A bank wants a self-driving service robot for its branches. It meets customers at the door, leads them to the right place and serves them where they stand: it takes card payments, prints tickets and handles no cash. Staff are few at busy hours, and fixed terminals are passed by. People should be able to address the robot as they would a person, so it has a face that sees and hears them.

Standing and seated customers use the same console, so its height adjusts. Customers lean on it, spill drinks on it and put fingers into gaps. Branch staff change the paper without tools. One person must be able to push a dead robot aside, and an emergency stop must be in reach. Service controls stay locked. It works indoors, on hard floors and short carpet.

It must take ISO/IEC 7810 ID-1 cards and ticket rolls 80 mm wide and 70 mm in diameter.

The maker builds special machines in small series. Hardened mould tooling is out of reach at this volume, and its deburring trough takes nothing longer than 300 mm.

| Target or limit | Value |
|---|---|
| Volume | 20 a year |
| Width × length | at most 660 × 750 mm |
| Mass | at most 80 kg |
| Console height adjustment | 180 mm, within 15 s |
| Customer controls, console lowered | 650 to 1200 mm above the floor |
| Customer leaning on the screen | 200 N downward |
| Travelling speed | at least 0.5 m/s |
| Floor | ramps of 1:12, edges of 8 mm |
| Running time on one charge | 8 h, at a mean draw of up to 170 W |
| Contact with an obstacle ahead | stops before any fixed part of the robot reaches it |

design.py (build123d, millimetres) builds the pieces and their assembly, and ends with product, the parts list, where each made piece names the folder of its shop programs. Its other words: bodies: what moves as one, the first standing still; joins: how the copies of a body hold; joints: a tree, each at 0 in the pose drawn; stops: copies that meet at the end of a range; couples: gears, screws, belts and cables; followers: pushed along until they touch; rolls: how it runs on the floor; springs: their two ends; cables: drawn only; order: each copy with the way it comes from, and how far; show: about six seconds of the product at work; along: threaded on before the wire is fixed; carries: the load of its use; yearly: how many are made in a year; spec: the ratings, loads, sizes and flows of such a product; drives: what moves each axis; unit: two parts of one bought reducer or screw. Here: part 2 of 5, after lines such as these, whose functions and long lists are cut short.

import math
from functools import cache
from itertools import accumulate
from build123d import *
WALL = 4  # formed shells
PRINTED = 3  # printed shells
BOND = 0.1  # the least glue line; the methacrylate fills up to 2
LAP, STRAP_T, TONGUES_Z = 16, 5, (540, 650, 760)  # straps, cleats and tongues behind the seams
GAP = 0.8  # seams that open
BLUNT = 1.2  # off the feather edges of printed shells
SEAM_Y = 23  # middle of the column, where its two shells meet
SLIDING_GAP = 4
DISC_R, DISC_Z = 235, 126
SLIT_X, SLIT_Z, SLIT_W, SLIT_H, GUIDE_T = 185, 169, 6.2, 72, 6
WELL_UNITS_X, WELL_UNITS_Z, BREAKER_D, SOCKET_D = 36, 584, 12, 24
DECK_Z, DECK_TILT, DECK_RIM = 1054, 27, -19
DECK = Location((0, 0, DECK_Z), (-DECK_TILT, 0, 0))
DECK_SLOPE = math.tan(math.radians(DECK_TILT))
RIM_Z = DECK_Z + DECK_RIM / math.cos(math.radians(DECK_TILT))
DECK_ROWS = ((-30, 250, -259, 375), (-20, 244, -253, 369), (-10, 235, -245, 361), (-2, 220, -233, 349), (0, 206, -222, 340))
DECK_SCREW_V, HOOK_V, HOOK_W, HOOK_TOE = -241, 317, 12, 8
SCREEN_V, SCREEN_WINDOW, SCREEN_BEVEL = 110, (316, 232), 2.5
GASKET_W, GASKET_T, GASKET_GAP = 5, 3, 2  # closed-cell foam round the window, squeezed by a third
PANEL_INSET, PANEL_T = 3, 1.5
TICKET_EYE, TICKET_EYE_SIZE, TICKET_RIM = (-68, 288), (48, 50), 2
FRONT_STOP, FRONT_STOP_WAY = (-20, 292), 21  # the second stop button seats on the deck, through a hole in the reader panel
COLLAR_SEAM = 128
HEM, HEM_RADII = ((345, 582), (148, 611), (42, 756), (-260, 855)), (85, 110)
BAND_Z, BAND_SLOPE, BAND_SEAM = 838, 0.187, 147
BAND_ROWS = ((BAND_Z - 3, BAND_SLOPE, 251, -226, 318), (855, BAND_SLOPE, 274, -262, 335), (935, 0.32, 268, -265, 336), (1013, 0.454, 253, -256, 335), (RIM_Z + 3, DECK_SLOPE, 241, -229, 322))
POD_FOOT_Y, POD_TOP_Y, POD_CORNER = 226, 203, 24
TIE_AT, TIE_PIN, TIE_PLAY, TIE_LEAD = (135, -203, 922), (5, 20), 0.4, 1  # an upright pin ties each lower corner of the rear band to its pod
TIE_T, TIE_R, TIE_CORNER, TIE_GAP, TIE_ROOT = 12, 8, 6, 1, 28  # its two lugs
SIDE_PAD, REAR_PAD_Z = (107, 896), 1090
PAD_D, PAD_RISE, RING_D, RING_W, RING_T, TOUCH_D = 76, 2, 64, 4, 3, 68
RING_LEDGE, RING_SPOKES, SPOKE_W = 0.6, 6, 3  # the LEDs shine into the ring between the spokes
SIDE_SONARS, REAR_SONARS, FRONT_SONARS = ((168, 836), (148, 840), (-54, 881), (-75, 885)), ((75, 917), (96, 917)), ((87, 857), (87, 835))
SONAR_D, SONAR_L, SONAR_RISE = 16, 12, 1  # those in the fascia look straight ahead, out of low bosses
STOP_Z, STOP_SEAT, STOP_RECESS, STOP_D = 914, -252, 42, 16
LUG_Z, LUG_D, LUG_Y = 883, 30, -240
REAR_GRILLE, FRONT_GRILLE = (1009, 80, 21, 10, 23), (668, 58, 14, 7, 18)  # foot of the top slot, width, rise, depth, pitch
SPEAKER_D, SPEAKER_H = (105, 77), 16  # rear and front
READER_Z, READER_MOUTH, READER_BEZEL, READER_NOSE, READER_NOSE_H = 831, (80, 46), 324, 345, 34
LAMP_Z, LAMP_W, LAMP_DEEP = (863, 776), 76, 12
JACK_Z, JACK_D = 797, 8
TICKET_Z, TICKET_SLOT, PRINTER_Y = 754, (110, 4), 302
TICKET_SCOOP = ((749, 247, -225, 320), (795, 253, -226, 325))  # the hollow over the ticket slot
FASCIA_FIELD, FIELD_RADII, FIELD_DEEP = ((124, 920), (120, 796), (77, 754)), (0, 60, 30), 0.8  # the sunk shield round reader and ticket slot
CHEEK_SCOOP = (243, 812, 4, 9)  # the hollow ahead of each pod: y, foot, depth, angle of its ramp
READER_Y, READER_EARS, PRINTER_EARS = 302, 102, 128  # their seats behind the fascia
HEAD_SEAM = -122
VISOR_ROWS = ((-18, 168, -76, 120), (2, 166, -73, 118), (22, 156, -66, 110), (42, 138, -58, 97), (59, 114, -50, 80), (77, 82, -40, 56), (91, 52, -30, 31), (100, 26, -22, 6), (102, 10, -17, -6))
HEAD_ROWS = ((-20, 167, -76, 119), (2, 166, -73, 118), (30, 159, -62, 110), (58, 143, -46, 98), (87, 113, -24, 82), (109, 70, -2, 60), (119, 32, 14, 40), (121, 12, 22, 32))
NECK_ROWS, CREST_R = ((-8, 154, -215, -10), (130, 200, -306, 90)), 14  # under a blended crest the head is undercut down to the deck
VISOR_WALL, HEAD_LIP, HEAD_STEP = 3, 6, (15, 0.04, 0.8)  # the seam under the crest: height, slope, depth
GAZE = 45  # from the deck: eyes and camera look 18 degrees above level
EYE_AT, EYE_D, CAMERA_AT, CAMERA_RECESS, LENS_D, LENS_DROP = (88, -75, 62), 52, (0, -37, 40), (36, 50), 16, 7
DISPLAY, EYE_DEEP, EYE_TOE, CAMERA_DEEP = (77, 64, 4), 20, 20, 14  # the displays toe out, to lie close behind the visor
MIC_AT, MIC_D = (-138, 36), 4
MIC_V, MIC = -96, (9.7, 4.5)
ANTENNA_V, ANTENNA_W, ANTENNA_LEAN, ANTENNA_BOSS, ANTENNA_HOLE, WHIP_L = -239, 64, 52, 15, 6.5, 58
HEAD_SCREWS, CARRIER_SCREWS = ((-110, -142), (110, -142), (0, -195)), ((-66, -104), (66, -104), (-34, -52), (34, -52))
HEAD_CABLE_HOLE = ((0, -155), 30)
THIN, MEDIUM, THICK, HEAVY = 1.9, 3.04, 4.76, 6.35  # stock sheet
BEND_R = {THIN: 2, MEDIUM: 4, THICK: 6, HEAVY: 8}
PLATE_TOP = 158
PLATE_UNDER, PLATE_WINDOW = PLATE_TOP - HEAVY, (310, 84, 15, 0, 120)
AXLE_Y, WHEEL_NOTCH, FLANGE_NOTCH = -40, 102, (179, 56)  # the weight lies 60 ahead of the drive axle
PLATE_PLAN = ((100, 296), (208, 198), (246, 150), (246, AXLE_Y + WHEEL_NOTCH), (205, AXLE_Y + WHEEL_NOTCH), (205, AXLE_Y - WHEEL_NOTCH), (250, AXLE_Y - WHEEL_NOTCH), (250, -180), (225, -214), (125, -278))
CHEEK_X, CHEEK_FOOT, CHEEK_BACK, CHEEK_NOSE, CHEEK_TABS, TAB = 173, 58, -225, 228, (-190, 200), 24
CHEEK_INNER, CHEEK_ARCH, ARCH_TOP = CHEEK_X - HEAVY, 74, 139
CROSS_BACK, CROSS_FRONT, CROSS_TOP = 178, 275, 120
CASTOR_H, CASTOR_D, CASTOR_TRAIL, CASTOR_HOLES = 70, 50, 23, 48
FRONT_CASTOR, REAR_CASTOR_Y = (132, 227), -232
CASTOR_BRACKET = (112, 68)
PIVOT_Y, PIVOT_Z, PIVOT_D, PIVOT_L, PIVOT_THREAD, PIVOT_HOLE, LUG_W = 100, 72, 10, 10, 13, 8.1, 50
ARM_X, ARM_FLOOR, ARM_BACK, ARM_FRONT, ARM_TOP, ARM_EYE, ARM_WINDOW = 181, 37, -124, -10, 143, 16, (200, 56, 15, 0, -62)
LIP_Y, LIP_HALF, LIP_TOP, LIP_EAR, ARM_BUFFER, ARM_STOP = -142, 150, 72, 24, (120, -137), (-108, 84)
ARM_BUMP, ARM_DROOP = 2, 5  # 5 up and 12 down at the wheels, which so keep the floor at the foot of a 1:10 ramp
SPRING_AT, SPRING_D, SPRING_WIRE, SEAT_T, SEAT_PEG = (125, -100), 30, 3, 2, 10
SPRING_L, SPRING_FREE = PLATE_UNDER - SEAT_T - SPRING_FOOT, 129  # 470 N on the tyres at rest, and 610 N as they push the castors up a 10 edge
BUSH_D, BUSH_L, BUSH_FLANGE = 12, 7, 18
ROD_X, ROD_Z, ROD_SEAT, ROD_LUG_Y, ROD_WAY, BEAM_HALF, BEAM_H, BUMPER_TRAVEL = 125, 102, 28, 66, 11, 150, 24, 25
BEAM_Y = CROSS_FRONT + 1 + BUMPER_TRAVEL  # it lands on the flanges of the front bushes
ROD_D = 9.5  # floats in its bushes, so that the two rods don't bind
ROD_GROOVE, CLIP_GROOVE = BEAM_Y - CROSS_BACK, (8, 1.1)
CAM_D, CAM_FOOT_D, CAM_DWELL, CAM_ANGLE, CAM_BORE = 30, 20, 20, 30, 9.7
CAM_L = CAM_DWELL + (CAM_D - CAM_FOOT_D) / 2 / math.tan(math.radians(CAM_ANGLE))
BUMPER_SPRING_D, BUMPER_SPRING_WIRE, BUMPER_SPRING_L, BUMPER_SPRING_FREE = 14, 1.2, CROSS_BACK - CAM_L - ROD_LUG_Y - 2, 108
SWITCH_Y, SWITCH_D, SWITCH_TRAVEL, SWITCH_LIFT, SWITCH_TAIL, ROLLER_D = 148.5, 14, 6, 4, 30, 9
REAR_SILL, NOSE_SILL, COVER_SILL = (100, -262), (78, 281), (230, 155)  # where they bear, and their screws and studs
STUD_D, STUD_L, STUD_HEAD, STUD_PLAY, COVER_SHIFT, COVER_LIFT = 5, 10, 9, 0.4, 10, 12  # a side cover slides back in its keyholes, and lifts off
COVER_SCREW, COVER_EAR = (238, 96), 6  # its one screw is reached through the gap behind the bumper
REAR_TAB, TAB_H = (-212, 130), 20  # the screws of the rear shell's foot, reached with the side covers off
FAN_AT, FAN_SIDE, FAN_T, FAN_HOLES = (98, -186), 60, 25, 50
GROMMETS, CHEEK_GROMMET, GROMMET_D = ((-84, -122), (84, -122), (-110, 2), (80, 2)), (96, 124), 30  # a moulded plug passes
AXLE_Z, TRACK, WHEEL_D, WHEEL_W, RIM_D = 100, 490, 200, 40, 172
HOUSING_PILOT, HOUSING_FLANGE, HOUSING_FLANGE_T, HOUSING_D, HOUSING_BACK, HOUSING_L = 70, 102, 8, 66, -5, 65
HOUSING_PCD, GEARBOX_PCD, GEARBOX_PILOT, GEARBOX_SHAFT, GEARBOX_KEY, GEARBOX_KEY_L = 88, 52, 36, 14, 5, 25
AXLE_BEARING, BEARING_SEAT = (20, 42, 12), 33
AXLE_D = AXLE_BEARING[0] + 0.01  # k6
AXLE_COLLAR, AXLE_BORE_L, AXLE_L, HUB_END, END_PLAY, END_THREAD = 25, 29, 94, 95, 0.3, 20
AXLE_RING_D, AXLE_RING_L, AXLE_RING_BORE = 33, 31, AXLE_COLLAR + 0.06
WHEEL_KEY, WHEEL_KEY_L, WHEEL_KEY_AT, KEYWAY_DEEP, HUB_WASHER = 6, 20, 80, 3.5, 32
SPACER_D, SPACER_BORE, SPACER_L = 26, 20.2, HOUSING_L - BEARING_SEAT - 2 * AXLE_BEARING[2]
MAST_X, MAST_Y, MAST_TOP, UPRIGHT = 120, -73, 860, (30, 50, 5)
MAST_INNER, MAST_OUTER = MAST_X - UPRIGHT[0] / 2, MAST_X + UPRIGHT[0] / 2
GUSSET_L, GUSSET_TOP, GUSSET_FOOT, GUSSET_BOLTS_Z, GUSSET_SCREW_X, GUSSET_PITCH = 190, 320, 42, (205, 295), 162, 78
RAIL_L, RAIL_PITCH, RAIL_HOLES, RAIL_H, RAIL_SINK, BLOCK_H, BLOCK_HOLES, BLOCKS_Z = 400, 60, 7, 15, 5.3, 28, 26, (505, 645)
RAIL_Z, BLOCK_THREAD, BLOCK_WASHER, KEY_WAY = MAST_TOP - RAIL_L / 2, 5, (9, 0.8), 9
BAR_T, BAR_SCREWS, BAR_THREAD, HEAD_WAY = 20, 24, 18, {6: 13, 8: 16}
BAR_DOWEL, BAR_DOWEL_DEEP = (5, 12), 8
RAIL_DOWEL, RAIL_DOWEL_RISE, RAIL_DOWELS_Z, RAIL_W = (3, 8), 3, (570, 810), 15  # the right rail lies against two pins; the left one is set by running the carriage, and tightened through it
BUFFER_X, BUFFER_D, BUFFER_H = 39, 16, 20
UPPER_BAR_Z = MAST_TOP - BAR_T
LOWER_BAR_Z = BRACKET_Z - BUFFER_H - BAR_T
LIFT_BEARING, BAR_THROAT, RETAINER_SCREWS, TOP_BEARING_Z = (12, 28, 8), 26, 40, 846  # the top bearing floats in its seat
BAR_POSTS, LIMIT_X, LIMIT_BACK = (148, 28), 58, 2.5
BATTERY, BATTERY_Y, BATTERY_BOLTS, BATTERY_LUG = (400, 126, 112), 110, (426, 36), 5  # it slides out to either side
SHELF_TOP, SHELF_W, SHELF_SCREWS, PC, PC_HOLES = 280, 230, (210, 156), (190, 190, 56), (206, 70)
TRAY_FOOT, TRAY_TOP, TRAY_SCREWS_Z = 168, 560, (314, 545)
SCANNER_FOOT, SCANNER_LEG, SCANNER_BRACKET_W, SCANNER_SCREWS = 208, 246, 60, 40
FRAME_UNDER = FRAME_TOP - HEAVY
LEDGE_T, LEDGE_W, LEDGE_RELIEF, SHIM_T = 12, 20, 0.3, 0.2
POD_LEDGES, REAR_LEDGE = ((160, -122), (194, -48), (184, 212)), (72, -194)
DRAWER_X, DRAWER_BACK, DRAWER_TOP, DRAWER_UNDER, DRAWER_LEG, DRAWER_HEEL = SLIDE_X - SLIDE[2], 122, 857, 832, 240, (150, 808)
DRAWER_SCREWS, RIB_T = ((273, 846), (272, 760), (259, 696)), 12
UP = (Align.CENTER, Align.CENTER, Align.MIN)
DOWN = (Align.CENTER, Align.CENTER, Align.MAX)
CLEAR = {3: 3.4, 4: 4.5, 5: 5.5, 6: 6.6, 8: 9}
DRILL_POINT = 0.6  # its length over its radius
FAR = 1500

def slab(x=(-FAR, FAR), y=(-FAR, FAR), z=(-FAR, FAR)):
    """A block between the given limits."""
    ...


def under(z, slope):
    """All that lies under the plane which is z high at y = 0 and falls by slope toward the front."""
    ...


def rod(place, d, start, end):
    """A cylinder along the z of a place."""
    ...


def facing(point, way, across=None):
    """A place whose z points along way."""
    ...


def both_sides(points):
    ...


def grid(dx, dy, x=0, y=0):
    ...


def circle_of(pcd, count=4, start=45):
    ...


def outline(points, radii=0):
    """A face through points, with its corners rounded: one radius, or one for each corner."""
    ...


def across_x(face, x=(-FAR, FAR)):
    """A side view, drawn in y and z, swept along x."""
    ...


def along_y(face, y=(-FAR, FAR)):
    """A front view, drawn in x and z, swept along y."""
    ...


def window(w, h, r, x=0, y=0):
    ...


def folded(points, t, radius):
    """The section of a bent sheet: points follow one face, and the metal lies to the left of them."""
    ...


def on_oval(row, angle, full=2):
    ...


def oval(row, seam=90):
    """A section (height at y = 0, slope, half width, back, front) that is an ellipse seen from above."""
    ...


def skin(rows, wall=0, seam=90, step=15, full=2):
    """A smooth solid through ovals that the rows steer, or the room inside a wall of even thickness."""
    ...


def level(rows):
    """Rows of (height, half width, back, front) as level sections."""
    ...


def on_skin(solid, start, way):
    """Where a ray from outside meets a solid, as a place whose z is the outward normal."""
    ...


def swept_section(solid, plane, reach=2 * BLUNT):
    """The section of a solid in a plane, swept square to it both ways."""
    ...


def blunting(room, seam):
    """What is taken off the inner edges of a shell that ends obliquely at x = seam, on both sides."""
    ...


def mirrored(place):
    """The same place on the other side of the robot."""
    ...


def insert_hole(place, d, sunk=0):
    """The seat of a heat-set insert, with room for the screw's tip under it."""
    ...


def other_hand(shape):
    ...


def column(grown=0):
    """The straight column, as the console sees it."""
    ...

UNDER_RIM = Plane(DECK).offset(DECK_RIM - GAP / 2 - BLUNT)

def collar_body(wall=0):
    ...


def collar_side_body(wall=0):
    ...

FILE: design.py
@cache
def scooped_collar(wall=0):
    """The collar with the shallow hollow ahead of the right pod."""
    y, foot, depth, ramp = CHEEK_SCOOP
    floor = on_skin(collar_side_body(), (400, y, foot), (-1, 0, 0)) * Pos(0, 0, -depth)
    floor, slope = (slab((-90, 60), (-90, 150), (-wall, 60)).moved(floor * Rot(angle, 0, 0)) for angle in (-2, -2 - ramp))
    return collar_side_body(wall).cut(floor & slope).solid()


@cache
def band_body(wall=0):
    """The green band: a bevel, a gently bulged flank and another bevel."""
    moves = (2, 0.6, 0, -0.5, -1)
    rings = [oval((z + wall * move * (0 < k < 4), slope, half - inset, back + inset, front - inset)) for k, ((z, slope, half, back, front), move) in enumerate(zip(BAND_ROWS, moves)) for inset in [wall * (1, 1, 1, 1, 1.4)[k]]]
    return Solid.make_loft(rings[:2], True).fuse(Solid.make_loft(rings[1:4]), Solid.make_loft(rings[3:], True)).solid()


def pod_outline(grown=0, top=0):
    """The band seen from the side, between its floor and the deck's rim, with the rounded nose of the pods."""
    floor, rim = BAND_Z - grown * math.hypot(1, BAND_SLOPE), RIM_Z - GAP / 2 + top
    points = [(-320, floor + 320 * BAND_SLOPE), (POD_FOOT_Y + grown, floor - (POD_FOOT_Y + grown) * BAND_SLOPE), (POD_TOP_Y + grown, rim - (POD_TOP_Y + grown) * DECK_SLOPE), (-320, rim + 320 * DECK_SLOPE)]
    return outline(points, [0, POD_CORNER + grown, 0 if top else POD_CORNER / 2, 0])


def above_hem():
    """Seen from the side, all between the collar's lower edge and the deck's rim."""
    rim = [(y, RIM_Z - GAP / 2 - y * DECK_SLOPE) for y in (HEM[-1][0], HEM[0][0])]
    return outline([*HEM, *rim], [0, *HEM_RADII, 0, 0, 0])


@cache
def collar_outline():
    return above_hem().cut(pod_outline(BOND, 10)).face()


@cache
def make_right_collar():
    with BuildPart() as collar:
        add(scooped_collar())
        add(across_x(collar_outline(), (COLLAR_SEAM + GAP / 2, FAR)), mode=Mode.INTERSECT)
        add(scooped_collar(WALL), mode=Mode.SUBTRACT)
    return collar.part


def make_left_collar():
    return other_hand(make_right_collar())


BAND_FLOOR = Location((0, 0, BAND_Z), (-math.degrees(math.atan(BAND_SLOPE)), 0, 0))


@cache
def make_right_collar_cleat():
    """Bonded into the corner between a pod's floor and its collar; drawn in the floor's frame."""
    with BuildPart() as cleat:
        outer, inner, column_room = (body.moved(BAND_FLOOR.inverse()) for body in (collar_side_body(WALL + BOND), collar_side_body(WALL + 8), column(SLIDING_GAP)))
        extrude(outline([(0, SEAM_Y), (400, -300), (400, 300)]).moved(Pos(0, 0, -LAP - BOND)), LAP)
        add(outer, mode=Mode.INTERSECT)
        add([inner, column_room], mode=Mode.SUBTRACT)
    return cleat.part


def make_left_collar_cleat():
    return other_hand(make_right_collar_cleat())


LUG = facing((0, LUG_Y, LUG_Z), (0, -1, 0))


def make_rear_collar():
    with BuildPart() as collar:
        add(collar_body())
        add(across_x(collar_outline(), (GAP / 2 - COLLAR_SEAM, COLLAR_SEAM - GAP / 2)) & slab(y=(-FAR, 0)), mode=Mode.INTERSECT)
        add(collar_body(WALL), mode=Mode.SUBTRACT)
        add([rod(LUG, LUG_D + 2 * BOND, -30, 10), *blunting(collar_body(WALL), COLLAR_SEAM - GAP / 2)], mode=Mode.SUBTRACT)
    return collar.part


@cache
def sonar_places():
    """Sixteen ultrasonic heads: left pod, right pod, rear band, fascia."""
    right = [on_skin(band_body(), (400, y, z), (-1, 0, 0)) for y, z in SIDE_SONARS]
    rear = [on_skin(band_body(), (x, -400, z), (0, 1, 0)) for x, z in both_sides(REAR_SONARS)]
    front = [facing(on_skin(collar_side_body(), (x, 400, z), (0, -1, 0)).position + (0, SONAR_RISE, 0), (0, 1, 0)) for x, z in both_sides(FRONT_SONARS)]
    return [*map(mirrored, right), *right, *rear, *front]


@cache
def pad_places():
    """The faces of the three touch pads: left, right, rear."""
    right, rear = on_skin(band_body(), (400, *SIDE_PAD), (-1, 0, 0)), on_skin(band_body(), (0, -400, REAR_PAD_Z), (0, 1, 0))
    return [place * Pos(0, 0, PAD_RISE) for place in (mirrored(right), right, rear)]


@cache
def speaker_places():
    """The seats behind the rear and the front grille."""
    rear = on_skin(band_body(), (0, -400, REAR_GRILLE[0] - 7), (0, 1, 0))
    front = on_skin(collar_side_body(), (0, 400, FRONT_GRILLE[0] - 6), (0, -1, 0))
    return [place * Pos(0, 0, -depth) for place, depth in ((rear, 12), (front, 10))]


def baffle(place, d, flare=0):
    """A ring behind a grille, to which the loudspeaker's rim is bonded."""
    return (Solid.make_cone(d / 2, d / 2 + flare, 30, Plane(place)) if flare else rod(place, d, 0, 30)).cut(rod(place, d - 5, -1, 31))


def grille(foot, width, rise, depth, pitch):
    """Three crescents, one under the other."""
    faces = []
    for z in (foot, foot - pitch, foot - 2 * pitch):
        low, high = ([(-width / 2, z + tip, 0), (0, z + middle, 0), (width / 2, z + tip, 0)] for tip, middle in ((rise - 2, 0), (rise, depth)))
        faces.append(Face(Wire([Edge.make_three_point_arc(*low), Edge.make_line(low[2], high[2]), Edge.make_three_point_arc(*high[::-1]), Edge.make_line(high[0], low[0])])))
    return faces


def touch_pad(place, tall=0):
    """A raised pad, which runs up by tall; its boss inside; and what is cut from both: the ring's groove, the windows under it and the seat of its sensor."""
    sections = [Plane(place).offset(z) * window(d, d + tall, d / 2 - 0.5, 0, tall / 2).outer_wire() if tall else Wire.make_circle(d / 2, Plane(place).offset(z)) for z, d in ((-9, PAD_D + 26), (0, PAD_D))]
    groove = rod(place, RING_D + 0.4, -RING_T - 0.2, 1).cut(rod(place, RING_D - 2 * RING_W - 0.4, -9, 2))
    spokes = [slab((0, RING_D), (-SPOKE_W / 2, SPOKE_W / 2), (-20, 20)).moved(place * Rot(0, 0, 90 + 360 * k / RING_SPOKES)) for k in range(RING_SPOKES)]
    windows = rod(place, RING_D - 2 * RING_LEDGE, -8, -1).cut(rod(place, RING_D - 2 * RING_W + 2 * RING_LEDGE, -9, 2), *spokes)
    return Solid.make_loft(sections), rod(place, PAD_D, -9, -1), [groove, *windows.solids(), rod(place, TOUCH_D + 1, -20, -RING_T - 2)]


def ledge(x, v, to, relief=0):
    """A tongue under the console's frame, from a screw at x, v out to the wall at to; a relief leaves room for a shim, which sets the seam."""
    span = Vector(*to) - Vector(x, v)
    plan = window(span.length + LEDGE_W, LEDGE_W, LEDGE_W / 2 - 1, span.length / 2).moved(Location((x, v, FRAME_UNDER - relief), (0, 0, math.degrees(math.atan2(span.Y, span.X)))))
    return Solid.extrude(plan, (0, 0, -LEDGE_T)).moved(DECK)


def ledge_screw(x, v):
    return DECK * Pos(x, v, FRAME_UNDER)


def tie_lug(plan, z):
    """A level lug that grows out of the band's wall, with its plan measured from the right tie pin."""
    return Solid.extrude(plan.moved(Pos(*TIE_AT) * Pos(0, 0, z)), (0, 0, TIE_T)) & band_body(PRINTED / 2)


def pod_tie_lug():
    """It reaches across the seam, under the rear band's lug; the pin is bonded into it."""
    (d, length), reach = TIE_PIN, 2 * TIE_ROOT
    plan = outline([(-TIE_R, -TIE_R), (reach, -TIE_R), (reach, TIE_ROOT), (-TIE_R, TIE_CORNER)], [TIE_CORNER, 0, 0, TIE_CORNER])
    return tie_lug(plan, -TIE_T).cut(rod(Pos(*TIE_AT), d + TIE_PLAY, -length / 2 - BOND, 1))


def band_tie_lug():
    """A pod's pin enters it from below."""
    bore, under_side = (TIE_PIN[0] + TIE_PLAY) / 2, Pos(*TIE_AT) * Pos(0, 0, TIE_GAP)
    plan = outline([(TIE_R, -TIE_ROOT - TIE_R), (TIE_R, TIE_R), (-TIE_CORNER, TIE_R), (-TIE_ROOT, -TIE_ROOT - TIE_R)], [0, TIE_CORNER, TIE_CORNER, 0])
    return tie_lug(plan, TIE_GAP).cut(rod(under_side, 2 * bore, -1, TIE_T + 1), Solid.make_cone(bore + TIE_LEAD, bore, TIE_LEAD, Plane(under_side)))


def band_piece(region, ledges, pad, tall, sonars):
    """A stretch of the band with its floor, ledges, touch pad and sonar sleeves."""
    rise, boss, pad_cuts = touch_pad(pad, tall)
    room = band_body(PRINTED).intersect(across_x(pod_outline(-PRINTED - 1, 20))).solids()[0].cut(boss, *ledges, *(rod(p, SONAR_D + 4, -SONAR_L + 2, 5) for p in sonars))
    with BuildPart() as piece:
        add(band_body())
        add(across_x(pod_outline()) & region, mode=Mode.INTERSECT)
        add(rise & under(BAND_ROWS[3][0] - 1, BAND_ROWS[3][1]))
        add(room, mode=Mode.SUBTRACT)
        add([column(SLIDING_GAP) & under(BAND_Z + 20, BAND_SLOPE), *pad_cuts, *(rod(p, SONAR_D + 0.4, -SONAR_L - 1, 5) for p in sonars)], mode=Mode.SUBTRACT)
    return piece.part


@cache
def right_pod():
    seam, corner = BAND_SEAM + GAP / 2, POD_TOP_Y - POD_CORNER / 2
    inside = [*(ledge(x, v, (x + 90, v), LEDGE_RELIEF) for x, v in POD_LEDGES), slab(y=(corner, FAR), z=(RIM_Z - corner * DECK_SLOPE - POD_CORNER, FAR))]
    with BuildPart() as pod:
        add(band_piece(slab(x=(seam, FAR)), inside, pad_places()[1], 0, sonar_places()[4:8]))
        add(collar_side_body(WALL + 5) & slab(y=(corner - 4, FAR)), mode=Mode.SUBTRACT)
        add(slab((seam - 1, seam + 3 * BLUNT), (-FAR, -100), (0, FAR)).cut(swept_section(band_body(), Plane.YZ.offset(seam + BLUNT), 5)), mode=Mode.SUBTRACT)
        add(swept_section(band_body(PRINTED), UNDER_RIM) & slab(y=(-FAR, corner - 1)), mode=Mode.SUBTRACT)
        add([insert_hole(ledge_screw(*at), 4) for at in POD_LEDGES], mode=Mode.SUBTRACT)
    return pod.part


def pod_frame(side):
    """A pod is drawn standing on its floor, corner to corner."""
    return Rot(0, 0, side * 57) * Rot(math.degrees(math.atan(BAND_SLOPE)), 0, 0)


def make_right_pod():
    with BuildPart() as pod:
        add(right_pod().transform_shape(Matrix(pod_frame(1).wrapped.Transformation())))
        box = pod.part.bounding_box()
        add(slab((box.min.X + 0.5, box.max.X - 0.8), (box.min.Y + 0.8, FAR)), mode=Mode.INTERSECT)  # sharp tips are blunted
        add(pod_tie_lug().moved(pod_frame(1)))
    return pod.part


def make_left_pod():
    return other_hand(make_right_pod())


STOP_AT = facing((0, STOP_SEAT, STOP_Z), (0, -1, 0))


def make_rear_band():
    ledges = both_sides([REAR_LEDGE])
    tongues = [ledge(x, v, (x, v - 80)) for x, v in ledges]
    post = DECK * deck_screw() * Pos(0, 0, -WALL - BOND)
    seats = [rod(STOP_AT, STOP_RECESS + 6, -PRINTED, 20), baffle(speaker_places()[0], SPEAKER_D[0])]
    with BuildPart() as band:
        add(band_piece(slab((GAP / 2 - BAND_SEAM, BAND_SEAM - GAP / 2), (-FAR, 0)), tongues + seats, pad_places()[2], 70, sonar_places()[8:12]))
        add(slab((-6, 6), (-5, 7), (-16, 0)).moved(post) & deck_body(WALL + BOND).moved(DECK).fuse(band_body(1)))
        add(slab((-6, 6), (-22, 0), (-18, -8)).moved(post) & band_body(1))
        add(rod(LUG, LUG_D, -16, 0))
        add([cut & across_x(pod_outline(-PRINTED - 2, 20)) for cut in blunting(band_body(PRINTED), BAND_SEAM - GAP / 2)], mode=Mode.SUBTRACT)
        add([band_tie_lug(), band_tie_lug().mirror(Plane.YZ)])
        add(rod(LUG, 8, -4, 5), mode=Mode.SUBTRACT)
        add([Solid.make_cone(STOP_RECESS / 2 - 3, STOP_RECESS / 2 + 2, 14, Plane(STOP_AT)), rod(STOP_AT, STOP_D + 0.3, -20, 1)], mode=Mode.SUBTRACT)
        add([along_y(slot, (-300, -250)) for slot in grille(*REAR_GRILLE)], mode=Mode.SUBTRACT)
        add([insert_hole(place, 4) for place in (*(ledge_screw(*at) for at in ledges), post)], mode=Mode.SUBTRACT)
    return band.part


READER_SCREWS = [facing((x, READER_Y, READER_Z), (0, -1, 0)) for x in (-READER_EARS / 2, READER_EARS / 2)]
PRINTER_SCREWS = [facing((x, PRINTER_Y, TICKET_Z), (0, -1, 0)) for x in (-PRINTER_EARS / 2, PRINTER_EARS / 2)]
RIB_SEATS = [facing((side * (DRAWER_X - MEDIUM), y, z), (side, 0, 0)) for side in (-1, 1) for y, z in DRAWER_SCREWS]


@cache
def fascia_places():
    """The two lamps and the headphone socket."""
    return [on_skin(collar_side_body(), (0, 400, z), (0, -1, 0)) for z in (*LAMP_Z, JACK_Z)]


def ticket_scoop():
    """The hollow over the ticket slot, and the thicker wall behind it."""
    low, high = (row[0] for row in TICKET_SCOOP)
    edges = [Plane.XZ.offset(-y) * outline([(-top, high - 4), (-foot, low + 2), (foot, low + 2), (top, high - 4)], [0, 40, 40, 0]).outer_wire() for y, top, foot in ((280, 88, 53), (340, 116, 70))]
    cone = Solid.make_loft([oval(row, 180) for row in level(TICKET_SCOOP)], True)
    backing = slab(y=(READER_Y - 8, 400), z=(low - 6, high - 6))
    return Solid.make_loft(edges, True).cut(cone), backing.cut(collar_side_body(WALL + 5.5))

def make_fascia():
    sonars, speaker = sonar_places()[12:], speaker_places()[1]
    (high, top), (middle, z), (low, foot) = DRAWER_SCREWS
    rib, face = outline([(400, top + 10), (high - 8, top + 10), (middle - 8, z), (low - 8, foot), (low - 8, foot - 8), (400, foot - 8)]), DRAWER_X - MEDIUM
    root = swept_section(collar_side_body(WALL), Plane.YZ.offset(face + 2), 2)
    rib = across_x(rib, (face - RIB_T, face + 3)).cut(root)
    inside = [rib, rib.mirror(Plane.YZ), *(rod(p, SONAR_D + 4, -SONAR_L + 2, 5) for p in sonars)]
    scoop, backing = ticket_scoop()
    inside += [Solid.make_cone(5, 15, 30, Plane(p * Rot(180, 0, 0))) for p in READER_SCREWS] + [backing]
    inside += [baffle(speaker, SPEAKER_D[1], 12), along_y(window(PRINTER_EARS + 10, 10, 2, 0, TICKET_Z), (PRINTER_Y, 400))]
    with BuildPart() as fascia:
        add(collar_side_body())
        add(across_x(above_hem(), (GAP / 2 - COLLAR_SEAM, COLLAR_SEAM - GAP / 2)) & slab(y=(100, FAR)), mode=Mode.INTERSECT)
        field = outline([*FASCIA_FIELD, *((-x, z) for x, z in FASCIA_FIELD[::-1])], FIELD_RADII + FIELD_RADII[::-1])
        add(along_y(field, (200, 400)).cut(collar_side_body(FIELD_DEEP)), mode=Mode.SUBTRACT)
        add([Solid.make_cone(SONAR_D / 2 + 1.5, SONAR_D / 2 + 7, 14, Plane(p * Rot(180, 0, 0))) for p in sonars])
        add(collar_side_body(WALL).cut(*inside), mode=Mode.SUBTRACT)
        add([scoop, *blunting(collar_side_body(WALL), COLLAR_SEAM - GAP / 2)], mode=Mode.SUBTRACT)
        rim = (deck_body() & slab(z=(DECK_RIM, 10))).faces().filter_by(Plane.XY).sort_by(Axis.Z)[0]
        add(Solid.extrude(rim.moved(Pos(0, 20, -GAP) * DECK), (0, -80, 0)), mode=Mode.SUBTRACT)  # its top edge slides out under the deck's rim
        cuts = [window(*TICKET_SLOT, 1.5, 0, TICKET_Z), window(READER_MOUTH[0] + 1, READER_MOUTH[1] + 1, 3, 0, READER_Z), *(window(LAMP_W + 6 * BOND, GUIDE_T + 4 * BOND, 0, 0, z + BOND) for z in LAMP_Z)]
        add([along_y(face, (READER_Y - 2, 400)) for face in cuts], mode=Mode.SUBTRACT)
        extrude([speaker * slot for slot in grille(6, *FRONT_GRILLE[1:])], 30, dir=Plane(speaker).z_dir, mode=Mode.SUBTRACT)
        add([rod(p, SONAR_D + 0.4, -SONAR_L - 1, 5) for p in sonars] + [rod(fascia_places()[2], JACK_D + 0.4, -10, 5)], mode=Mode.SUBTRACT)
        add([insert_hole(p, 4) for p in RIB_SEATS] + [insert_hole(p, 3) for p in READER_SCREWS + PRINTER_SCREWS], mode=Mode.SUBTRACT)
        box = fascia.part.bounding_box()
        add(slab(y=(box.min.Y + 0.8, FAR), z=(box.min.Z + 0.5, box.max.Z - 0.5)), mode=Mode.INTERSECT)  # sharp tips are blunted
    return fascia.part


# ================================================================ deck and head, drawn in the deck's frame
def deck_body(wall=0):
    return skin(level(DECK_ROWS), wall, 0, 3)


DECK_WINDOWS = [window(*SCREEN_WINDOW, 4, 0, SCREEN_V), window(*TICKET_EYE_SIZE, 4, *TICKET_EYE), *(Face(Wire.make_circle(d / 2, Plane((*at, 0)))) for at, d in (HEAD_CABLE_HOLE, (FRONT_STOP, STOP_D + 0.3)))]


@cache
def deck_screw():
    """The one screw of the deck, on its rim behind the head."""
    hit = Plane(on_skin(deck_body(), (0, DECK_SCREW_V, 50), (0, 0, -1)))
    return facing(hit.origin, hit.z_dir, (1, 0, 0))


def make_deck():
    with BuildPart() as deck:
        add(deck_body())
        add(slab(z=(DECK_RIM, 10)), mode=Mode.INTERSECT)
        add(deck_body(WALL), mode=Mode.SUBTRACT)
        add([Solid.extrude(face.moved(Pos(0, 0, 5)), (0, 0, -20)) for face in DECK_WINDOWS], mode=Mode.SUBTRACT)
        top = deck.faces().filter_by(Plane.XY).sort_by(Axis.Z)[-1]
        chamfer(top.inner_wires().sort_by(SortBy.LENGTH)[-1].edges(), SCREEN_BEVEL)
        with Locations(*HEAD_SCREWS, *CARRIER_SCREWS):
            Hole(CLEAR[4] / 2)
        add(rod(deck_screw(), CLEAR[4], -8, 5), mode=Mode.SUBTRACT)
    return deck.part


def make_reader_panel():
    """The plate on which a contactless card is laid."""
    _, half, back, front = DECK_ROWS[-1]
    rim = [on_oval((0, 0, half - PANEL_INSET, back, front - PANEL_INSET), math.radians(a)) for a in (43, 60, 75, 90)]
    with BuildPart() as panel:
        with BuildSketch():
            with BuildLine():
                for side in (-1, 1):
                    ThreePointArc([(side * p.X, p.Y) for p in (rim[0], (rim[0] + rim[1]) / 2 + Vector(2.2, 2), rim[1])])
                ThreePointArc((-rim[1].X, rim[1].Y), (0, rim[3].Y), (rim[1].X, rim[1].Y))
                Line((-rim[0].X, rim[0].Y), (rim[0].X, rim[0].Y))
            make_face()
            add(window(*(side + 2 * TICKET_RIM for side in TICKET_EYE_SIZE), 4 + TICKET_RIM, *TICKET_EYE), mode=Mode.SUBTRACT)
            add(punched([FRONT_STOP], FRONT_STOP_WAY), mode=Mode.SUBTRACT)
        extrude(amount=PANEL_T)
    return panel.part


def visor_body(wall=0):
    return skin(level(VISOR_ROWS), wall, -90, 6).moved(Location(Plane((0, HEAD_SEAM, 0), x_dir=(-1, 0, 0), z_dir=(0, 1, 0))))


def crown_body(wall=0):
    return skin(level(HEAD_ROWS), wall, -90, 7).moved(Location(Plane((0, HEAD_SEAM, 0), x_dir=(1, 0, 0), z_dir=(0, -1, 0))))


def neck_body(wall=0):
    return skin(level(NECK_ROWS), wall, 90, 46)


def head_body(wall=0):
    with BuildPart() as head:
        add(crown_body(wall))
        add(neck_body(wall), mode=Mode.INTERSECT)
        add(slab(y=(-FAR, HEAD_SEAM + 10), z=(-PRINTED, FAR)), mode=Mode.INTERSECT)
        fillet(head.edges().sort_by(lambda edge: edge.bounding_box().min.Y)[0], CREST_R - wall)
    return head.part


EYES = [Location(at, (GAZE - 90, 0, 0)) for at in both_sides([EYE_AT])]
CAMERA = Location(CAMERA_AT, (GAZE - 90, 0, 0))
DISPLAY_SEATS = [eye * Pos(0, 0, -EYE_DEEP) * Rot(0, side * EYE_TOE, 0) for eye, side in zip(EYES, (-1, 1))]
CAMERA_SEAT = CAMERA * Pos(0, LENS_DROP, -CAMERA_DEEP - PRINTED)
MIC_SEAT = facing((MIC_AT[0], MIC_V, MIC_AT[1]), (0, 1, 0))


def visor_holes(grown=0):
    """The places and the outlines of the two eyes and of the camera's recess."""
    wide, high = (size + 2 * grown for size in CAMERA_RECESS)
    return [*((eye, Face(Wire.make_circle(EYE_D / 2 + grown))) for eye in EYES), (CAMERA, window(wide, high, wide / 2 - 0.5))]


def visor_wells(grown=0):
    """From the seats of the displays and of the camera out through the visor."""
    depths = (2 * EYE_DEEP, 2 * EYE_DEEP, CAMERA_DEEP + grown)
    return [Solid.extrude(face.moved(Pos(0, 0, -deep)), (0, 0, 80)).moved(place) for (place, face), deep in zip(visor_holes(grown), depths)]


def make_visor():
    with BuildPart() as visor:
        add(visor_body())
        add(slab(y=(HEAD_SEAM + GAP / 2, FAR), z=(GAP, FAR)), mode=Mode.INTERSECT)
        add(visor_body(VISOR_WALL), mode=Mode.SUBTRACT)
        add([*visor_wells(), rod(MIC_SEAT, MIC_D, 0, 50)], mode=Mode.SUBTRACT)
    return visor.part


HEAD_FEET, CARRIER_FEET = ([facing((x, v, 0), (0, 0, -1)) for x, v in screws] for screws in (HEAD_SCREWS, CARRIER_SCREWS))
ANTENNA_AT = Location((0, ANTENNA_V, ANTENNA_W), (ANTENNA_LEAN, 0, 0))


def make_head_shell():
    inside = [rod(p, 12, -13, 1) for p in HEAD_FEET] + [rod(ANTENNA_AT, ANTENNA_BOSS, -18, 0)]
    lip, mouth = (swept_section(visor_body(VISOR_WALL + inset), Plane.XZ.offset(-HEAD_SEAM - HEAD_LIP), 3 * HEAD_LIP) for inset in (0.5, 2.9))
    high, slope, deep = HEAD_STEP
    with BuildPart() as head:
        add(head_body())
        add(slab(y=(-FAR, HEAD_SEAM), z=(0, FAR)), mode=Mode.INTERSECT)
        add(under(high, slope).cut(neck_body(deep)), mode=Mode.SUBTRACT)
        add(lip & slab(y=(HEAD_SEAM - 1, HEAD_SEAM + HEAD_LIP), z=(0, FAR)))  # it enters the visor
        add((head_body(PRINTED) & slab(y=(-FAR, HEAD_SEAM - PRINTED), z=(PRINTED, FAR))).cut(*inside), mode=Mode.SUBTRACT)
        add(mouth & slab(y=(HEAD_SEAM - PRINTED - 1, FAR), z=(PRINTED, FAR)), mode=Mode.SUBTRACT)
        add(rod(ANTENNA_AT, ANTENNA_BOSS, -18, 0))
        add([rod(ANTENNA_AT, ANTENNA_HOLE, -20, 1), rod(Pos(*HEAD_CABLE_HOLE[0]), HEAD_CABLE_HOLE[1], -1, 5)], mode=Mode.SUBTRACT)
        add([insert_hole(p, 4) for p in HEAD_FEET], mode=Mode.SUBTRACT)
    return head.part


def make_deck_hook():
    """Bonded under the deck; its ramp draws the deck down as it slides under the frame, before the screw goes in at the back."""
    top, toe = -WALL - BOND, FRAME_UNDER - 0.3
    with BuildPart() as hook:
        with BuildSketch(Plane.YZ):
            Polygon((HOOK_V - 30, top), (HOOK_V - 30, top - 4), (HOOK_V - 8, top - 14), (HOOK_V - 8, toe - 6), (HOOK_V + HOOK_TOE, toe - 6), (HOOK_V + HOOK_TOE, toe - 1.5), (HOOK_V + 4, toe), (HOOK_V, toe), (HOOK_V, top - 8), (HOOK_V + 8, top - 3), (HOOK_V + 8, top), align=None)
        extrude(amount=HOOK_W / 2, both=True)
    return hook.part


def make_ticket_window():
    with BuildPart() as pane:
        with BuildSketch():
            RectangleRounded(TICKET_EYE_SIZE[0] - 2 * BOND, TICKET_EYE_SIZE[1] - 2 * BOND, 4 - BOND)
        extrude(amount=WALL)
    return pane.part


def make_screen_gasket():
    """Stuck on the monitor's bezel, it keeps a spilt drink out of the console."""
    with BuildPart() as gasket:
        with BuildSketch():
            RectangleRounded(*(side + 2 + 2 * GASKET_W for side in SCREEN_WINDOW), 5 + GASKET_W)
            RectangleRounded(*(side + 2 for side in SCREEN_WINDOW), 5, mode=Mode.SUBTRACT)
        extrude(amount=GASKET_T)
    return gasket.part


def make_touch_ring():
    with BuildPart() as ring:
        with BuildSketch():
            Circle(RING_D / 2)
            Circle(RING_D / 2 - RING_W, mode=Mode.SUBTRACT)
        extrude(amount=RING_T)
    return ring.part


def light_guide(length, deep, sag):
    """A strip of acrylic whose front edge follows a shell; its LED strip lies on the back edge, at y = 0."""
    with BuildPart() as guide:
        with BuildSketch():
            with BuildLine():
                Polyline((-length / 2, deep - sag), (-length / 2, 0), (length / 2, 0), (length / 2, deep - sag))
                ThreePointArc((-length / 2, deep - sag), (0, deep), (length / 2, deep - sag))
            make_face()
        extrude(amount=GUIDE_T / 2, both=True)
    return guide.part


def make_front_light_guide():
    return light_guide(LAMP_W, LAMP_DEEP, 3)


def make_rear_light_guide():
    return light_guide(SLIT_H - SLIT_W, LAMP_DEEP, 1.5)


def make_eye_carrier():
    """Screwed to the deck from below. The visor is bonded to its front wall and to its three wells, which displays and camera close from behind."""
    wells, (wide, high, _) = visor_wells(PRINTED), DISPLAY
    x, w = MIC_AT
    with BuildPart() as carrier:
        add(slab((-170, 170), (HEAD_SEAM, 0), (0, 22)).cut(visor_body(VISOR_WALL + PRINTED) & slab(z=(PRINTED, FAR))))
        for well, seat in zip(wells, DISPLAY_SEATS):
            add([well & slab(z=(0, FAR)).moved(seat), slab((-wide / 2, wide / 2), (-high / 2, high), (0, PRINTED)).moved(seat)])
        add([wells[2], slab((x - 8, x + 8), (MIC_V - MIC[1], 0), (0, w + 8)), *(rod(p, 12, -12, 0) for p in CARRIER_FEET)])
        add(visor_body(VISOR_WALL + BOND) & slab(y=(HEAD_SEAM + HEAD_LIP + 1, FAR), z=(0, FAR)), mode=Mode.INTERSECT)
        add([well & slab(z=(-1, FAR)).moved(seat) for well, seat in zip(visor_wells(), [*DISPLAY_SEATS, CAMERA_SEAT])], mode=Mode.SUBTRACT)
        add([slab((-wide / 2 - 1, wide / 2 + 1), (-high / 2 - 1, high / 2 + 1), (-10, 0)).moved(seat) for seat in DISPLAY_SEATS], mode=Mode.SUBTRACT)
        add([rod(CAMERA_SEAT, LENS_D + 0.4, -1, 5), slab((-17, 17), (-17, 17), (-70, 0)).moved(CAMERA_SEAT)], mode=Mode.SUBTRACT)
        add([rod(MIC_SEAT, MIC[0] + 0.3, -10, 0), rod(MIC_SEAT, MIC_D, -1, 50), *(insert_hole(p, 4) for p in CARRIER_FEET)], mode=Mode.SUBTRACT)
    return carrier.part


# ================================================================ chassis
GUSSET_HOLES = both_sides([(GUSSET_SCREW_X, MAST_Y + k * GUSSET_PITCH) for k in (-1, 0, 1)])
BATTERY_HOLES = grid(*BATTERY_BOLTS, 0, BATTERY_Y)
FAN_CORNERS = [(x + k * FAN_HOLES / 2, y + k * FAN_HOLES / 2) for x, y in both_sides([FAN_AT]) for k in (-1, 1)]
SCANNER_FEET = grid(36, 0, 0, SCANNER_FOOT + 11)
SILL_HOLES = both_sides([NOSE_SILL])
COVER_STUDS = grid(2 * COVER_SILL[0], 2 * COVER_SILL[1])
SHELF_HOLES = grid(*SHELF_SCREWS, 0, BATTERY_Y)
ARM_BUFFERS, ARM_SPRINGS, ARM_PINS = both_sides([ARM_BUFFER]), both_sides([SPRING_AT]), [(PIVOT_Y, PIVOT_Z), ARM_STOP]


def punched(points, d):
    """Discs to take out of a sketch."""
    return [Face(Wire.make_circle(d / 2, Plane((x, y, 0)))) for x, y in points]


def make_chassis_plate():
    with BuildPart() as plate:
        with BuildSketch(Plane.XY.offset(PLATE_UNDER)):
            add(outline([*PLATE_PLAN, *((-x, y) for x, y in PLATE_PLAN[::-1])], 8))
            add(punched(GUSSET_HOLES + BATTERY_HOLES + ARM_BUFFERS, 6) + punched(FAN_CORNERS + SCANNER_FEET + SHELF_HOLES, 4), mode=Mode.SUBTRACT)  # tapped
            add(punched(SILL_HOLES, CLEAR[4]) + punched(GROMMETS, GROMMET_D) + punched(ARM_SPRINGS, SEAT_PEG), mode=Mode.SUBTRACT)
            add(window(*PLATE_WINDOW), mode=Mode.SUBTRACT)  # the battery covers it
            x, wide = FLANGE_NOTCH
            add([window(wide, wide, 6, *at) for at in both_sides([(x + wide / 2, AXLE_Y)])], mode=Mode.SUBTRACT)  # the axle housings rise into these
            with Locations(*both_sides([(CHEEK_X - HEAVY / 2, y) for y in CHEEK_TABS] + [((CASTOR_BRACKET[0] - HEAVY) / 2, REAR_CASTOR_Y), (COVER_SCREW[0] - HEAVY / 2, COVER_SCREW[1])])):
                Rectangle(HEAVY + 0.3, TAB + 0.3, mode=Mode.SUBTRACT)  # slots for the tabs
            with Locations(*both_sides([(ROD_X, ROD_LUG_Y - HEAVY / 2)])):
                Rectangle(TAB + 0.3, HEAVY + 0.3, mode=Mode.SUBTRACT)
            with Locations(*[(x, y - COVER_SHIFT / 2) for x, y in COVER_STUDS]):
                SlotCenterToCenter(COVER_SHIFT + 2, STUD_D + 2 * STUD_PLAY, rotation=90, mode=Mode.SUBTRACT)
            add(punched([(x, y - COVER_SHIFT) for x, y in COVER_STUDS], STUD_HEAD + 1.5), mode=Mode.SUBTRACT)
            for x, y in both_sides([FAN_AT]):
                for dy, length in ((-18, 30), (-6, 52), (6, 52), (18, 30)):
                    with Locations((x, y + dy)):
                        SlotOverall(length, 7, mode=Mode.SUBTRACT)  # air inlet
        extrude(amount=HEAVY)
    return plate.part


def make_cheek():
    """Drawn flat: x along the robot, y up. A gearbox rides in its arch, and the bumper's flange passes over its nose."""
    back, front = AXLE_Y - CHEEK_ARCH / 2, AXLE_Y + CHEEK_ARCH / 2
    tail = [(CHEEK_BACK, PLATE_UNDER), (CHEEK_BACK, 120), (ARM_STOP[0], CHEEK_FOOT)]
    arch = [(back, CHEEK_FOOT), (back, ARCH_TOP), (front, ARCH_TOP), (front, CHEEK_FOOT), (PIVOT_Y + 20, CHEEK_FOOT), (PIVOT_Y + 50, CASTOR_H - 6)]
    nose = [(CROSS_FRONT + 4, CASTOR_H - 6), (CROSS_FRONT + 4, CROSS_TOP + 5), (CHEEK_NOSE, CROSS_TOP + 5), (CHEEK_NOSE, PLATE_UNDER)]
    with BuildPart() as cheek:
        with BuildSketch():
            add(outline(tail + arch + nose, [0, 10, 30, 6, 32, 32, 6, 30, 30, 6, 4, 6, 0]))
            with Locations(*[(y, PLATE_UNDER) for y in CHEEK_TABS]):
                Rectangle(TAB, 2 * HEAVY - 1)
            add(punched(ARM_PINS, PIVOT_HOLE) + punched([CHEEK_GROMMET], GROMMET_D), mode=Mode.SUBTRACT)
            add(punched([(SWITCH_Y, ROD_Z)], SWITCH_D) + punched([REAR_TAB], 4), mode=Mode.SUBTRACT)  # tapped
        extrude(amount=HEAVY / 2, both=True)
    return cheek.part


def make_cross_member():
    """Welded between the cheeks: it carries the front castors and the front bushes of the bumper."""
    with BuildPart() as member:
        with BuildSketch(Plane.YZ):
            add(folded([(CROSS_BACK, CROSS_TOP), (CROSS_BACK, CASTOR_H), (CROSS_FRONT, CASTOR_H), (CROSS_FRONT, CROSS_TOP)], HEAVY, BEND_R[HEAVY]))
        extrude(amount=CHEEK_INNER, both=True)
        with Locations(*[p for at in both_sides([FRONT_CASTOR]) for p in grid(CASTOR_HOLES, CASTOR_HOLES, *at)]):
            Hole(3)
        with Locations(*[facing((x, CROSS_FRONT, ROD_Z), (0, 1, 0)) for x in (-ROD_X, ROD_X)]):
            CounterBoreHole(ROD_WAY / 2, BUSH_D / 2, 2 * HEAVY)
    return member.part


def hanging_lug(z, hole):
    """Welded under the chassis plate; drawn about its hole, which is z high."""
    with BuildPart() as lug:
        with BuildSketch():
            top = PLATE_UNDER - z
            add(outline([(-LUG_W / 2, top), (-14, -16), (14, -16), (LUG_W / 2, top)], [0, 10, 10, 0]))
            with Locations((0, top)):
                Rectangle(TAB, 2 * HEAVY - 1)
            Circle(hole / 2, mode=Mode.SUBTRACT)
        extrude(amount=HEAVY / 2, both=True)
    return lug.part


def make_rod_lug():
    """Its bush stands 210 behind the front one, so that a hit on a corner doesn't jam the bumper."""
    return hanging_lug(ROD_Z, BUSH_D)


def make_cover_lug():
    return hanging_lug(DISC_Z, 4)  # M4


def make_castor_bracket():
    """Welded under the chassis plate: it carries the rear castor."""
    half, top = CASTOR_BRACKET[0] / 2, PLATE_TOP - 0.5
    with BuildPart() as bracket:
        with BuildSketch(Plane.XZ.offset(-REAR_CASTOR_Y)):
            add(folded([(-half, top), (-half, CASTOR_H), (half, CASTOR_H), (half, top)], HEAVY, BEND_R[HEAVY]))
        extrude(amount=CASTOR_BRACKET[1] / 2, both=True)
        add([slab(y=(REAR_CASTOR_Y + way * TAB / 2, way * FAR), z=(PLATE_UNDER, FAR)) for way in (-1, 1)], mode=Mode.SUBTRACT)
        with Locations(*grid(CASTOR_HOLES, CASTOR_HOLES, 0, REAR_CASTOR_Y)):
            Hole(3)  # M6
    return bracket.part


def at_rest(y, z, angle):
    """Where a point of the arm lies at rest, which is at y, z when the arm has dropped by angle."""
    return Vector(PIVOT_Y, PIVOT_Z) + Vector(y - PIVOT_Y, z - PIVOT_Z).rotate(Axis.Z, -angle)


def make_drive_arm():
    """A trough round both cheeks, which holds the two wheel drives in line. Its lip stiffens it, and the lip's ears meet the buffers;
    off the floor it hangs by its slots on two pins."""
    chin, nose, shoulder = PIVOT_Z - ARM_EYE, PIVOT_Y + ARM_EYE, HOUSING_PCD / 2
    side = [(ARM_BACK, 0), (ARM_FRONT, 0), (ARM_FRONT, chin), (nose, chin), (nose, PIVOT_Z + 12), (AXLE_Y + shoulder, ARM_TOP), (AXLE_Y - shoulder, ARM_TOP), (ARM_BACK, 116)]
    low, high = (at_rest(*ARM_STOP, angle) for angle in (-ARM_BUMP - 0.5, ARM_DROOP))
    ear_top = at_rest(ARM_BUFFER[1] - HEAVY / 2, PLATE_UNDER - BUFFER_H, -ARM_BUMP).Y
    outer, inner = ARM_BUFFER[0] + LIP_EAR / 2, ARM_BUFFER[0] - LIP_EAR / 2
    lip = [(LIP_HALF, 0), (LIP_HALF, LIP_TOP), (outer, ear_top), (inner, ear_top), (inner + outer - LIP_HALF, LIP_TOP)]
    with BuildPart() as arm:
        with BuildSketch(Plane.XZ):
            add(folded([(-ARM_X, PLATE_TOP), (-ARM_X, ARM_FLOOR), (ARM_X, ARM_FLOOR), (ARM_X, PLATE_TOP)], HEAVY, BEND_R[HEAVY]))
        extrude(amount=-LIP_Y, both=True)
        add(across_x(outline(side, [0, 0, 3, 12, 12, 12, 12, 12])), mode=Mode.INTERSECT)
        add(across_x(folded([(LIP_Y, PLATE_TOP), (LIP_Y, ARM_FLOOR), (ARM_BACK, ARM_FLOOR)], HEAVY, BEND_R[HEAVY])) & along_y(outline(lip + [(-x, z) for x, z in lip[::-1]], [0, 8, 3, 3, 8, 8, 3, 3, 8, 0])))
        extrude(window(*ARM_WINDOW), LIP_TOP, mode=Mode.SUBTRACT)
        with BuildSketch(Plane.YZ):
            high -= (high - low).normalized()
            SlotCenterPoint((low + high) / 2, high, PIVOT_D + 2)
        extrude(amount=ARM_X, both=True, mode=Mode.SUBTRACT)
        with Locations(facing((0, AXLE_Y, AXLE_Z), (1, 0, 0))):
            Hole(HOUSING_PILOT / 2 + 0.15)
            with PolarLocations(HOUSING_PCD / 2, 4, 45):
                Hole(3)  # M6
        with Locations(*ARM_SPRINGS):
            Hole(SEAT_PEG / 2)
        with Locations(facing((0, PIVOT_Y, PIVOT_Z), (1, 0, 0))):
            Hole(BUSH_D / 2)
    return arm.part


ROD_L = BEAM_Y - ROD_LUG_Y + HEAVY + 4


def make_bumper_rod():
    """Above z = 0 it is bonded into the beam; a clip behind the cross member holds the bumper in."""
    with BuildPart() as bar:
        with Locations((0, 0, ROD_SEAT)):
            Cylinder(ROD_D / 2, ROD_SEAT + ROD_L, align=DOWN)  # drawn bar, h9
        chamfer(bar.edges().filter_by(GeomType.CIRCLE), 0.7)
        with BuildSketch(Plane.XY.offset(-ROD_GROOVE)):
            Circle(ROD_D)
            Circle(CLIP_GROOVE[0] / 2, mode=Mode.SUBTRACT)
        extrude(amount=-CLIP_GROOVE[1], mode=Mode.SUBTRACT)  # for a DIN 6799 clip
    return bar.part


def make_bumper_cam():
    """The spring keeps it against the rod's clip; its cone opens a switch, and its dwell keeps it open."""
    with BuildPart() as cam:
        Cylinder(CAM_D / 2, CAM_DWELL, align=UP)
        with Locations((0, 0, CAM_DWELL)):
            Cone(CAM_D / 2, CAM_FOOT_D / 2, CAM_L - CAM_DWELL, align=UP)
        Hole(CAM_BORE / 2)
    return cam.part


SEAT_D, SEAT_SPIGOT, SEAT_H, PEG_L, PEG_D = SPRING_D + 2, SPRING_D - 2 * SPRING_WIRE - 1, 10, 4, SEAT_PEG + 0.1


def make_spring_seat():
    with BuildPart() as seat:
        Cylinder(SEAT_D / 2, SEAT_T, align=UP)
        Cylinder(SEAT_SPIGOT / 2, SEAT_H, align=UP)
        Cylinder(PEG_D / 2, PEG_L, align=DOWN)
        ends = seat.edges().filter_by(GeomType.CIRCLE).group_by(Axis.Z)
        chamfer(ends[0] + ends[-1], 0.8)
    return seat.part


def coil(d, wire, length):
    with BuildPart() as spring:
        with BuildSketch():
            Circle(d / 2)
            Circle(d / 2 - wire, mode=Mode.SUBTRACT)
        extrude(amount=length)
    return spring.part


def make_arm_spring():
    return coil(SPRING_D, SPRING_WIRE, SPRING_L)


def make_bumper_spring():
    return coil(BUMPER_SPRING_D, BUMPER_SPRING_WIRE, BUMPER_SPRING_L)


# ================================================================ wheel drive
def make_axle_housing():
    """It pilots the gearbox and both 6004 bearings in one bore."""
    with BuildPart() as housing:
        Cylinder(HOUSING_D / 2, HOUSING_L, align=UP)
        Cylinder(HOUSING_FLANGE / 2, HOUSING_FLANGE_T, align=UP)
        Cylinder(HOUSING_PILOT / 2, -HOUSING_BACK, align=DOWN)
        with Locations((0, 0, HOUSING_L)):
            CounterBoreHole(GEARBOX_PILOT / 2, AXLE_BEARING[1] / 2, HOUSING_L - BEARING_SEAT + END_PLAY)
        ends = housing.edges().filter_by(GeomType.CIRCLE).group_by(Axis.Z)
        chamfer(ends[0] + ends[-1], 0.5)
        with PolarLocations(HOUSING_PCD / 2, 4, 45):
            Hole(CLEAR[6] / 2)
        with PolarLocations(GEARBOX_PCD / 2, 4):
            Hole(CLEAR[5] / 2)
    return housing.part


def make_axle():
    """The gearbox's key drives the slot at the inner end; a DIN 6885 key drives the wheel."""
    with BuildPart() as axle:
        Cylinder(AXLE_D / 2, AXLE_L, align=UP)
        Cylinder(AXLE_COLLAR / 2, BEARING_SEAT, align=UP)
        with Locations(Rot(180, 0, 0)):
            Cylinder(GEARBOX_SHAFT / 2, AXLE_BORE_L, align=DOWN, mode=Mode.SUBTRACT)
        ends = axle.edges().filter_by(GeomType.CIRCLE).group_by(Axis.Z)
        chamfer(ends[0] + ends[-1], 0.6)
        with Locations((0, 0, AXLE_L)):
            Cylinder(4, END_THREAD, align=DOWN, mode=Mode.SUBTRACT)  # M8
            Cylinder(3.4, END_THREAD + 4, align=DOWN, mode=Mode.SUBTRACT)
        with BuildSketch(Plane.YZ.offset(AXLE_BEARING[0] / 2 - KEYWAY_DEEP)):
            with Locations((0, WHEEL_KEY_AT)):
                SlotOverall(WHEEL_KEY_L, WHEEL_KEY, rotation=90)
        extrude(amount=10, mode=Mode.SUBTRACT)
        with BuildSketch(Plane.YZ.offset(GEARBOX_SHAFT / 2 - 1)):
            SlotOverall(2 * AXLE_BORE_L - 2, GEARBOX_KEY, rotation=90)
        extrude(amount=10, mode=Mode.SUBTRACT)
    return axle.part


def make_axle_ring():
    """It closes the slot. It slips onto the axle's collar and is bonded with retaining compound, so that bore and slot keep their sizes."""
    with BuildPart() as ring:
        Cylinder(AXLE_RING_D / 2, AXLE_RING_L, align=UP)
        Hole(AXLE_RING_BORE / 2)
        chamfer(ring.edges().filter_by(GeomType.CIRCLE).group_by(Axis.Z)[-1], 0.5)
    return ring.part

def make_bearing_spacer():
    return coil(SPACER_D, (SPACER_D - SPACER_BORE) / 2, SPACER_L)


def make_bearing_cap():
    with BuildPart() as cap:
        with BuildSketch():
            Circle(HOUSING_D / 2)
            add(punched([(0, 0)], GEARBOX_PILOT) + punched(circle_of(GEARBOX_PCD, 4, 0), CLEAR[5]), mode=Mode.SUBTRACT)
        extrude(amount=MEDIUM)
    return cap.part


def make_hub_washer():
    return coil(HUB_WASHER, (HUB_WASHER - CLEAR[8]) / 2, THICK)


# ================================================================ mast and lift
RAIL_ZS = [RAIL_Z + (k - (RAIL_HOLES - 1) / 2) * RAIL_PITCH for k in range(RAIL_HOLES)]
BAR_BOLTS = [(y, z + BAR_T / 2) for z in (LOWER_BAR_Z, UPPER_BAR_Z) for y in (-BAR_SCREWS / 2, BAR_SCREWS / 2)]
BAR_DOWELS_Z = [z + BAR_T / 2 for z in (LOWER_BAR_Z, UPPER_BAR_Z)]
RAIL_DOWEL_X = (RAIL_W + RAIL_DOWEL[0]) / 2
DOWEL_SPARE = 1


def dowel_hole(place, d, deep):
    """Reamed a little deeper than the pin goes, and drilled deeper still."""
    r, drilled = d / 2 - 0.1, deep + 2 * DOWEL_SPARE
    point = Solid.make_cone(r, 0, r * DRILL_POINT, Plane(place * Rot(180, 0, 0)).offset(drilled))
    return rod(place, d, -deep - DOWEL_SPARE, 1).fuse(rod(place, 2 * r, -drilled, 0), point)


def upright(rail_dowels=()):
    """Each screw clamps one wall only; its head goes in through the other."""
    wide, deep, wall = UPRIGHT
    with BuildPart() as tube:
        with BuildSketch(Plane.XY.offset(PLATE_TOP)):
            Rectangle(wide, deep)
            Rectangle(wide - 2 * wall, deep - 2 * wall, mode=Mode.SUBTRACT)
        extrude(amount=MAST_TOP - PLATE_TOP)
        with Locations(*[facing((0, deep / 2, z), (0, 1, 0)) for z in RAIL_ZS]):
            Hole(2, wall + 1)  # M4, for the rail
        with Locations(*[facing((0, -deep / 2, z), (0, -1, 0)) for z in (*TRAY_SCREWS_Z, WELL_UNITS_Z)]):
            Hole(2, wall + 1)  # M4, for the tray and the service panel
        with Locations(*[facing((wide / 2, y, z), (1, 0, 0)) for y, z in BAR_BOLTS]):
            CounterBoreHole(CLEAR[6] / 2, HEAD_WAY[6] / 2, wall + 1)
        with Locations(*[facing((-wide / 2, 0, z), (-1, 0, 0)) for z in GUSSET_BOLTS_Z]):
            CounterBoreHole(CLEAR[8] / 2, HEAD_WAY[8] / 2, wall + 1)
        with Locations(*[facing((-wide / 2, 0, z), (-1, 0, 0)) for z in BAR_DOWELS_Z]):
            Hole(BAR_DOWEL[0] / 2, wall + 1)
        add([dowel_hole(facing((RAIL_DOWEL_X, deep / 2, z), (0, 1, 0)), RAIL_DOWEL[0], RAIL_DOWEL[1] - RAIL_DOWEL_RISE) for z in rail_dowels], mode=Mode.SUBTRACT)
    return tube.part


def make_right_upright():
    return upright(RAIL_DOWELS_Z)


def make_left_upright():
    return other_hand(upright())


def make_gusset():
    """Drawn about the upright's outer face."""
    with BuildPart() as gusset:
        with BuildSketch(Plane.XZ):
            add(folded([(0, GUSSET_TOP), (0, PLATE_TOP), (GUSSET_FOOT, PLATE_TOP)], THICK, BEND_R[THICK]))
        extrude(amount=GUSSET_L / 2, both=True)
        edge = [(GUSSET_L / 2, 0), (GUSSET_L / 2, PLATE_TOP + 32), (UPRIGHT[1] / 2, GUSSET_TOP)]
        add(across_x(outline(edge + [(-y, z) for y, z in edge[::-1]], [0, 8, 8, 8, 8, 0])), mode=Mode.INTERSECT)
        with Locations(*[(GUSSET_SCREW_X - MAST_OUTER, k * GUSSET_PITCH) for k in (-1, 0, 1)]):
            Hole(CLEAR[6] / 2 + 0.2)
        with Locations(*[facing((0, 0, z), (1, 0, 0)) for z in GUSSET_BOLTS_Z]):
            Hole(CLEAR[8] / 2)
    return gusset.part


BAR_TAPS = {4: grid(RETAINER_SCREWS, 0), 5: grid(*BAR_POSTS), 6: grid(2 * BUFFER_X, 0), 8: [(LIMIT_X, 0)]}  # the M8 is fine, for a switch
BAR_ENDS = [facing((side * MAST_INNER, y, BAR_T / 2), (side, 0, 0)) for side in (-1, 1) for y in (-BAR_SCREWS / 2, BAR_SCREWS / 2)]
BAR_DOWEL_SEATS = [facing((side * MAST_INNER, 0, BAR_T / 2), (side, 0, 0)) for side in (-1, 1)]


def make_mast_bar():
    """Ties the uprights and seats the lead screw's 6001 bearings; the same piece at both ends of the screw."""
    with BuildPart() as bar:
        Box(2 * MAST_INNER, UPRIGHT[1], BAR_T, align=UP)
        with Locations((0, 0, BAR_T)):
            CounterBoreHole(BAR_THROAT / 2, LIFT_BEARING[1] / 2, 2 * LIFT_BEARING[2])
        chamfer(bar.edges().filter_by(GeomType.CIRCLE).sort_by(Axis.Z)[-1], 0.4)
        for d, points in BAR_TAPS.items():
            with Locations(*points):
                Hole(d / 2)
        with Locations(*BAR_ENDS):
            Cylinder(3, BAR_THREAD, align=DOWN, mode=Mode.SUBTRACT)  # M6
            Cylinder(2.5, BAR_THREAD + 3, align=DOWN, mode=Mode.SUBTRACT)
        add([dowel_hole(place, BAR_DOWEL[0], BAR_DOWEL_DEEP) for place in BAR_DOWEL_SEATS], mode=Mode.SUBTRACT)
    return bar.part
